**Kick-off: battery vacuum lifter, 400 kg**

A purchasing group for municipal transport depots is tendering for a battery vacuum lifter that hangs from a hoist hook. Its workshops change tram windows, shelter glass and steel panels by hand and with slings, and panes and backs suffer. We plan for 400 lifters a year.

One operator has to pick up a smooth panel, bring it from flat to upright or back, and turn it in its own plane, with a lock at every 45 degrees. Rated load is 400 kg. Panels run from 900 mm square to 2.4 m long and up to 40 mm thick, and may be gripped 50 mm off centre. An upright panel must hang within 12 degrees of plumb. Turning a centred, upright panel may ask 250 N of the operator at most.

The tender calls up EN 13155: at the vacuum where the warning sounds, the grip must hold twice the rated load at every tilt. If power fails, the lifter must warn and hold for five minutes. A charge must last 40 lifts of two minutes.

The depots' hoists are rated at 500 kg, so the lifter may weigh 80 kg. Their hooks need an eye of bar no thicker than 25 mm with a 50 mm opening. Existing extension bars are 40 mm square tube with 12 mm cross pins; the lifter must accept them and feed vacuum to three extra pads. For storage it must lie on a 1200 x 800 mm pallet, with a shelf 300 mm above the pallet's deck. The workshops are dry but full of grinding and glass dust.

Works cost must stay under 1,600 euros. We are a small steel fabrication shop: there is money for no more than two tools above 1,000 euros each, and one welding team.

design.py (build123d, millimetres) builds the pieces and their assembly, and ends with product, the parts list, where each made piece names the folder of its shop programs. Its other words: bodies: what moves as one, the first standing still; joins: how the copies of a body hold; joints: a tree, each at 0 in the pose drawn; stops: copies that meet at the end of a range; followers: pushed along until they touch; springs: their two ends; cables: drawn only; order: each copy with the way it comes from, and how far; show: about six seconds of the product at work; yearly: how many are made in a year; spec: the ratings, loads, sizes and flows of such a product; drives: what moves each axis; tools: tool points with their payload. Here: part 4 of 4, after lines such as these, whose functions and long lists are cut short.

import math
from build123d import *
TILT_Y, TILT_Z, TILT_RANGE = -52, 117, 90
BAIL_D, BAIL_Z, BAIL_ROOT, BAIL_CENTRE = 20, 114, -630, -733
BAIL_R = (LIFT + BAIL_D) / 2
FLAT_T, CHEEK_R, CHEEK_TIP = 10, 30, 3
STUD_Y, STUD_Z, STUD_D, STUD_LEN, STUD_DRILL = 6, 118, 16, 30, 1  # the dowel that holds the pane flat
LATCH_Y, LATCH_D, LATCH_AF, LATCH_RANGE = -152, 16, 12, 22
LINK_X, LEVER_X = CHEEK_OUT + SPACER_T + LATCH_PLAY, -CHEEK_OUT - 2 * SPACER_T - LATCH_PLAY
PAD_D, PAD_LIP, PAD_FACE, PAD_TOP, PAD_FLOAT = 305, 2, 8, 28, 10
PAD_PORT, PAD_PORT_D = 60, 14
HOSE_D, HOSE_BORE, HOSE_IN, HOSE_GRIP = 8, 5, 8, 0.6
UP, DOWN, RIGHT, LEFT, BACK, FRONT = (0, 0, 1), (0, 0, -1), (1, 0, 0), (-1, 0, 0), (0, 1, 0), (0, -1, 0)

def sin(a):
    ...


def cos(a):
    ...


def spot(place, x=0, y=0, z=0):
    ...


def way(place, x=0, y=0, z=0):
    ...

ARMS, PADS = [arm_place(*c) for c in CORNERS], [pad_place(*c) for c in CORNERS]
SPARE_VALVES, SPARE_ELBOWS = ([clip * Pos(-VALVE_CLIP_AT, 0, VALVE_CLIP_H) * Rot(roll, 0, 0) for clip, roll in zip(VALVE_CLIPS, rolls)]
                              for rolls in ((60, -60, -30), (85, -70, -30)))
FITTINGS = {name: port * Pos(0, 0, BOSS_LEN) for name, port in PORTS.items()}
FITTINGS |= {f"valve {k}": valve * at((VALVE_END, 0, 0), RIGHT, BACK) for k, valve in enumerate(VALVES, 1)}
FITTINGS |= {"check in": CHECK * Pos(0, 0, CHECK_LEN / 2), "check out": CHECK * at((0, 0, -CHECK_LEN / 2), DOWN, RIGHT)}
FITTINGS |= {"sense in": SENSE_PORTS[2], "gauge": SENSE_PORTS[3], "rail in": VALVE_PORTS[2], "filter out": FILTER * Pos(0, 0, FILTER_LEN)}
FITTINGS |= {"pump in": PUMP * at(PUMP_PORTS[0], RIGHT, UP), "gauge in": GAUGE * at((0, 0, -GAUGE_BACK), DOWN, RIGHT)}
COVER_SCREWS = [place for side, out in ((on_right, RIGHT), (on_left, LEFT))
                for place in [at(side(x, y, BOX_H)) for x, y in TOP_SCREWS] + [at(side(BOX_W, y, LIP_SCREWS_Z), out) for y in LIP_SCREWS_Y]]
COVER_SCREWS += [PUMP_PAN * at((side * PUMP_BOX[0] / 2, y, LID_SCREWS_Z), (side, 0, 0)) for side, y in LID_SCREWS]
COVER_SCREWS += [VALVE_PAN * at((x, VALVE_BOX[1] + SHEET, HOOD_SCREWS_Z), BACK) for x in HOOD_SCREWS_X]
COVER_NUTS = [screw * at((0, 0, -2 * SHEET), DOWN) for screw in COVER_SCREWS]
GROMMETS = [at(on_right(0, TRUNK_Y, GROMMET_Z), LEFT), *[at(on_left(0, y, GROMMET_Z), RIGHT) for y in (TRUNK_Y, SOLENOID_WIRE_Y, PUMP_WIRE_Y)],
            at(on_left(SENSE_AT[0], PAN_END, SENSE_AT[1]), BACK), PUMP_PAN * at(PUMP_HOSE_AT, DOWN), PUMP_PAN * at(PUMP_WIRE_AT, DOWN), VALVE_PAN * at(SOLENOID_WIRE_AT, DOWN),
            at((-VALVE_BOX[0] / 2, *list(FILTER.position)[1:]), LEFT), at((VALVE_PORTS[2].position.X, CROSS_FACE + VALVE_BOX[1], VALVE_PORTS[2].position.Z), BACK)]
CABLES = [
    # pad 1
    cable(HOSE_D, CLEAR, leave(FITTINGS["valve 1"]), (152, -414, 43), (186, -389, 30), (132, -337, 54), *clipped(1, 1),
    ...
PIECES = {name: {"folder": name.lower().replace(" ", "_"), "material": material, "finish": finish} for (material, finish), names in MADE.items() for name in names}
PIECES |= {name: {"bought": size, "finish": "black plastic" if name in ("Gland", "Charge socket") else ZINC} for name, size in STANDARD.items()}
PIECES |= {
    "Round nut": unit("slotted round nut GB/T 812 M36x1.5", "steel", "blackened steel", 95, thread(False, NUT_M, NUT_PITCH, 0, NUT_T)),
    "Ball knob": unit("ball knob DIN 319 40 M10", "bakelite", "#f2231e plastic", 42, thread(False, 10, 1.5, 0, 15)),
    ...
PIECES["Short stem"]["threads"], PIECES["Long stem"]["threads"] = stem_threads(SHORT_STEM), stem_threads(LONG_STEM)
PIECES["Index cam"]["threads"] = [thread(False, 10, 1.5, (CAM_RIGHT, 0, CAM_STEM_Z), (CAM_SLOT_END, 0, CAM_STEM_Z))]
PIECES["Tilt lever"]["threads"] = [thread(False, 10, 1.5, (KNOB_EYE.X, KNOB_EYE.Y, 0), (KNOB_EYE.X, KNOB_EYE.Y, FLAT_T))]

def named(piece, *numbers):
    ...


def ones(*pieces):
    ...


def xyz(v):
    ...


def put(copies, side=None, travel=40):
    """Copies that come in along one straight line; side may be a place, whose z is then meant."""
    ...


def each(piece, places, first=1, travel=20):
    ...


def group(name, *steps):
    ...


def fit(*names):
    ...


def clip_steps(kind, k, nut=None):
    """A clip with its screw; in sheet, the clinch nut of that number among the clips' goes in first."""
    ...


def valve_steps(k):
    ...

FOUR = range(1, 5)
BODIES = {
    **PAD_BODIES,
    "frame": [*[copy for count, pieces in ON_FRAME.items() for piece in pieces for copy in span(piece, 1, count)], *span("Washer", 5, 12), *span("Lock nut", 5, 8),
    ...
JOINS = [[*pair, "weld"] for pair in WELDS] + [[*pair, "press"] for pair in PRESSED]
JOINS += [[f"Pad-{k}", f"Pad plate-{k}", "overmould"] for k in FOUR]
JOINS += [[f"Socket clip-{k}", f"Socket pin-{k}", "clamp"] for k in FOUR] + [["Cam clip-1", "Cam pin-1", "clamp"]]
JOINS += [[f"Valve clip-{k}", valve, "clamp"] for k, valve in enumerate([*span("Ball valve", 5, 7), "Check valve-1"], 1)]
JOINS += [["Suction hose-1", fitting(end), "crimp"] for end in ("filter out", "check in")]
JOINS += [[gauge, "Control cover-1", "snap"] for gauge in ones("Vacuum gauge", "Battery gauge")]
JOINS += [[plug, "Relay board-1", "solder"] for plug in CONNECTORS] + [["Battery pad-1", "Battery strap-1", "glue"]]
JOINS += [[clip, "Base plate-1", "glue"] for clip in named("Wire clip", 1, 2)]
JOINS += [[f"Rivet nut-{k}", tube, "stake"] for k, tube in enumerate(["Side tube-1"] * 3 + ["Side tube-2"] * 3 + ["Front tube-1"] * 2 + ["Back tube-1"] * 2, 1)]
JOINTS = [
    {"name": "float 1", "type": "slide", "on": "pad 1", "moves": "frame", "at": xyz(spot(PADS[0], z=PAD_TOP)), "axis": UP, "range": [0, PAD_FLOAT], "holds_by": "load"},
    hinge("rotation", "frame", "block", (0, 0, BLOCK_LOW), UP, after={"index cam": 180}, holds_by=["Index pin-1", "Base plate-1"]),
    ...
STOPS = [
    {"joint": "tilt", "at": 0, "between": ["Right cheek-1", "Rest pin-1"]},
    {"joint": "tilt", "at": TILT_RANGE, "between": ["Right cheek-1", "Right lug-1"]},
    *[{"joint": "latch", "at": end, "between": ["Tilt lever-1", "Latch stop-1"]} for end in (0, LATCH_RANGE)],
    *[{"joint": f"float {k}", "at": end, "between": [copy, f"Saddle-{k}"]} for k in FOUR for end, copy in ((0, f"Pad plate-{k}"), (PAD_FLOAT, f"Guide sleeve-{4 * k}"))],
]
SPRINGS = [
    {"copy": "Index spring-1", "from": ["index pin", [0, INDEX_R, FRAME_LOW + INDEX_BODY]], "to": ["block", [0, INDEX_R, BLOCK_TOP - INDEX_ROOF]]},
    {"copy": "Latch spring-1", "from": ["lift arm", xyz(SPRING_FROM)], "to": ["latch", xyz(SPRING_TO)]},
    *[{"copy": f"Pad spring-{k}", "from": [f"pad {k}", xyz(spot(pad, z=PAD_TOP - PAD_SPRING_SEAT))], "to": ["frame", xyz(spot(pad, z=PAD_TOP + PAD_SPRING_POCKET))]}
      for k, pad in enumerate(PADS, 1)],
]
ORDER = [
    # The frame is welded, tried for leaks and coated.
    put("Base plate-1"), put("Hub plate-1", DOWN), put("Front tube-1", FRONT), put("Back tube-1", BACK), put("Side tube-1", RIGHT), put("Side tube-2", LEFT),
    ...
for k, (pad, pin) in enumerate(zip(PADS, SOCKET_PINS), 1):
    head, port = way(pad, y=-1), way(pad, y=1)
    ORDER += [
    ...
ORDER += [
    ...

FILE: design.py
    group("valve box", put("Valve pan-1"), *each("M4 clinch nut", COVER_NUTS[18:], 19, 4), *each("Grommet", GROMMETS[7:], 8),
          *clip_steps("Hose", 2, 2), *clip_steps("Hose", 3, 3)),
    put("@valve box", UP, 120), put(named("Pan bolt", 9, 10), BACK, 18),
    group("valves", put("Manifold-2"), put("Filter-1", LEFT), put(ones("Load switch", "Release valve"), BACK), *fit("rail in", "filter out")),
    put("@valves", UP, 80), put(named("M4 screw", 5, 6), RIGHT, 12),
    group("hood", put("Valve hood-1"), *clip_steps("Valve", 3, 6)), put("@hood", UP, 50),
    put(named("Cover screw", 21, 22), UP, 12), *each("Cover screw", COVER_SCREWS[18:], 19, 12),

    group("block", put("Swivel block-1"), put("Right lug-1", RIGHT), put("Left lug-1", LEFT), put("Spindle bush-1", DOWN), put("Spindle bush-2", UP),
          put("Pivot sleeve-1", RIGHT), put("Pivot sleeve-2", LEFT), put("Rest pin-1", RIGHT, 90), put("Catch stud-1", LEFT),
          put("Tilt hook-1", UP), put(named("Hook screw", 1, 2), UP), put("Index spring-1", DOWN, 60), put("Index pin-1", DOWN, 85),
          put("Index key-1", BACK), put("Index cam-1", UP), put("Cam pin-1", BACK), put("Cam clip-1", LEFT, 20), put("Short stem-1", RIGHT), put("Ball knob-1", RIGHT)),
    put("@block", UP, 115), put("Thrust washer-1", UP), put("Round nut-1", UP), put("Round nut-2", UP),

    group("arm", put("Lift tube-1"), put("Dogleg-1", DOWN), put("Arm cap-1", BACK), put("Foot plate-1", DOWN), put("Bail-1", FRONT, 110),
          put("Right cheek-1", RIGHT), put("Left cheek-1", LEFT), put("Latch stop-1", LEFT),
          group("anchor", put("Spring anchor-1"), put("Anchor nut-2", LEFT), put("Anchor nut-1", LEFT)), put("@anchor", RIGHT, 10)),
    put("@arm", UP, 90), put("Pivot pin-1", LEFT, 85), put("Pivot cap-1", RIGHT, 10), put("Washer-1", RIGHT, 10), put("Spring washer-1", RIGHT, 10),
    put("Pivot screw-1", RIGHT, 30),
    put("Latch shaft-1", RIGHT, 120), put("Latch spacer-1", RIGHT), put("Latch spacer-2", LEFT), put("Latch spacer-3", LEFT),
    group("lever", put("Tilt lever-1"), put("Long stem-1", LEFT), put("Ball knob-2", LEFT)), put("@lever", LEFT),
    {"put": ["Catch pin-1"], "path": [[116, 0, 0], [0, 0, 120]]},
    group("link", put("Latch link-1"), group("post", put("Spring post-1"), put("Post nut-1", DOWN)), put("@post", UP, 12)), put("@link", RIGHT),
    put(["Washer-2", "Catch spacer-1"], RIGHT, 30), put(named("Washer", 3, 4), LEFT, 20), put(named("Lock nut", 2, 4), LEFT, 20), put(named("Lock nut", 1, 3), RIGHT, 20),
    put("Latch spring-1", RIGHT),

    # The valves are snapped into their clips, and the hoses laid, last.
    group("check", put("Check valve-1"), *fit("check in", "check out")), {"put": ["@check"], "path": [[0, -25, 0], [0, 0, 60]]},
    {"put": ["Suction hose-1"], "in_place": "threaded"},
]
for k, path in ((5, [[0, -25, 0], [0, 0, 130]]), (6, [[0, 0, 60]]), (7, [[0, 22, 0], [0, 0, 80]])):
    ORDER += [group(f"spare {k - 4}", put(f"Elbow-{k}"), put(f"Port cap-{k - 4}", way(SPARE_ELBOWS[k - 5], z=-1), 12), *valve_steps(k)), {"put": [f"@spare {k - 4}"], "path": path}]
ORDER += [put(BODIES["pendant"], UP, 60)]

VACUUM = 0.85  # bar below the air's pressure, the most that the pump draws
PAYLOAD, OWN_MASS = 400, 65
HANG = 9  # degrees by which an upright pane leans under the hook; this puts 520 N m on the tilt latch
# A lying pane of 2.4 m, hoisted about its far edge with the arm still latched, pulls the bail up with 2800 N: 2160 N m at the hub and 29 kN on the latch.
EDGE_PULL = 2800
FLAT_PULL = 4400  # N on the catch stud under a flat pane: 250 N m on an arm of 57 mm
product = {
    "name": "Battery vacuum lifter, 400 kg",
    "yearly": 400,
    "pieces": PIECES,
    "bodies": BODIES,
    "joins": JOINS,
    "joints": JOINTS,
    "stops": STOPS,
    "followers": [{"joint": "index", "between": ["Index cam-1", "Swivel block-1"], "toward": -1}],
    "springs": SPRINGS,
    "drives": [{"joint": "pump", "by": ["Pump-1", "Pump rotor-1"], "rated": 0.08, "peak": 0.19, "speed": 18000, "brake": False}],
    "tools": [{"on": f"Pad-{k}", "at": xyz(pad.position), "payload_kg": PAYLOAD / len(PADS)} for k, pad in enumerate(PADS, 1)],
    # Vacuum: pad, ball valve, coiled hose, handrail, release valve, filter, check valve, pump; a branch leads to the switches and the gauge.
    # Supply: the battery's 12 V, through the 10 A breaker and the main switch to J1 of the relay board; 4.7 A with every load on.
    # There the pump has a 5 A blade fuse and the controls a 2 A one, so a stalled pump leaves the alarm live; the pendant has a 0.2 A resettable fuse.
    # The main switch is the stop: it cuts the pump, and the check valve and the shut release valve keep the vacuum.
    # Charging: 15 V at the socket, 13.8 V 1 A from the charge module to the breaker's output and the battery's minus.
    # Pump motor, 4 A running and 9 A stalled: relay K2, J2, 2 x 1.0 mm2. Release valve, 0.42 A: relay K1, J3, 2 x 0.5 mm2.
    # Relay K1 at rest is grip, so pump switch and alarm switch are live whenever power comes on; pulled in, it holds itself and keeps the release valve open.
    # Pendant, J4, 6 x 0.5 mm2: one release button feeds the coil of K3 and the other returns it; after a second of both, K1 pulls in. Grip drops K1; top-up runs K2.
    # Pump switch, J5: runs K2 until -76 kPa, and again from -70. Alarm switch, J5: green lamp from -73 kPa until it falls to -67, else red lamp and buzzer. Lamps and battery gauge: J6.
    # Second rail: a 9 V cell on the board. While the load switch (J3) feels vacuum, it sounds the board's own buzzer if the 12 V fails or falls under 10.3 V.
    "cables": CABLES,
    "order": ORDER,
    "show": [
        {"move": {"pump": 3600}, "seconds": 0.8, "steady": True},
        {"move": {"index cam": 180}, "seconds": 0.4},
        {"move": {"rotation": -90}, "seconds": 0.9},
        {"move": {"rotation": 0}, "seconds": 0.7},
        {"move": {"index cam": 0, "latch": LATCH_RANGE}, "seconds": 0.4},
        {"move": {"tilt": TILT_RANGE}, "seconds": 1.3},
        {"move": {"latch": 0}, "seconds": 0.3},
        {"move": {"index cam": 180, **{f"float {k}": PAD_FLOAT for k in FOUR}}, "seconds": 0.5},
        {"move": {"rotation": 180}, "seconds": 1.2},
        {"move": {"index cam": 0}, "seconds": 0.3},
    ],
    "spec": {
        "grams": OWN_MASS * 1000,
        "volts": 12,
        "watts": 56,
        "flows": [
            *[{"of": "air", "bar": VACUUM, "in": xyz(spot(pad, 0, PAD_PORT, PAD_FACE + 2)), "out": xyz(spot(FITTINGS[f"valve {k}"], z=HOSE_IN)),
               "open": {f"valve {k}": 0}, "shut": {f"valve {k}": 90}, "bore": 4} for k, pad in enumerate(PADS, 1)],
            {"of": "air", "bar": VACUUM, "in": xyz(spot(FITTINGS["pad 1"], z=HOSE_IN)), "out": xyz(spot(FITTINGS["valve box"], z=HOSE_IN)), "bore": 4},
            {"of": "air", "bar": VACUUM, "in": xyz(spot(FITTINGS["rail in"], z=HOSE_IN)), "out": xyz(spot(FITTINGS["check out"], z=HOSE_IN)), "bore": 4},
        ],
        "loads": [{"on": "Bail-1", "newtons": (PAYLOAD + OWN_MASS) * 9.81, "way": xyz((0, -cos(HANG), sin(HANG))), "at": [0, BAIL_CENTRE - BAIL_R, BAIL_Z]},
                  {"on": "Bail-1", "newtons": EDGE_PULL, "way": UP, "at": [0, BAIL_CENTRE - BAIL_R, BAIL_Z]},
                  {"on": "Catch stud-1", "newtons": FLAT_PULL, "way": UP, "at": [LEVER_X - FLAT_T / 2, STUD_Y, STUD_Z - STUD_D / 2]},
                  {"joint": "rotation", "newton_metres": 200}, {"in": "Handrail-1", "bar": VACUUM}],
    },
}
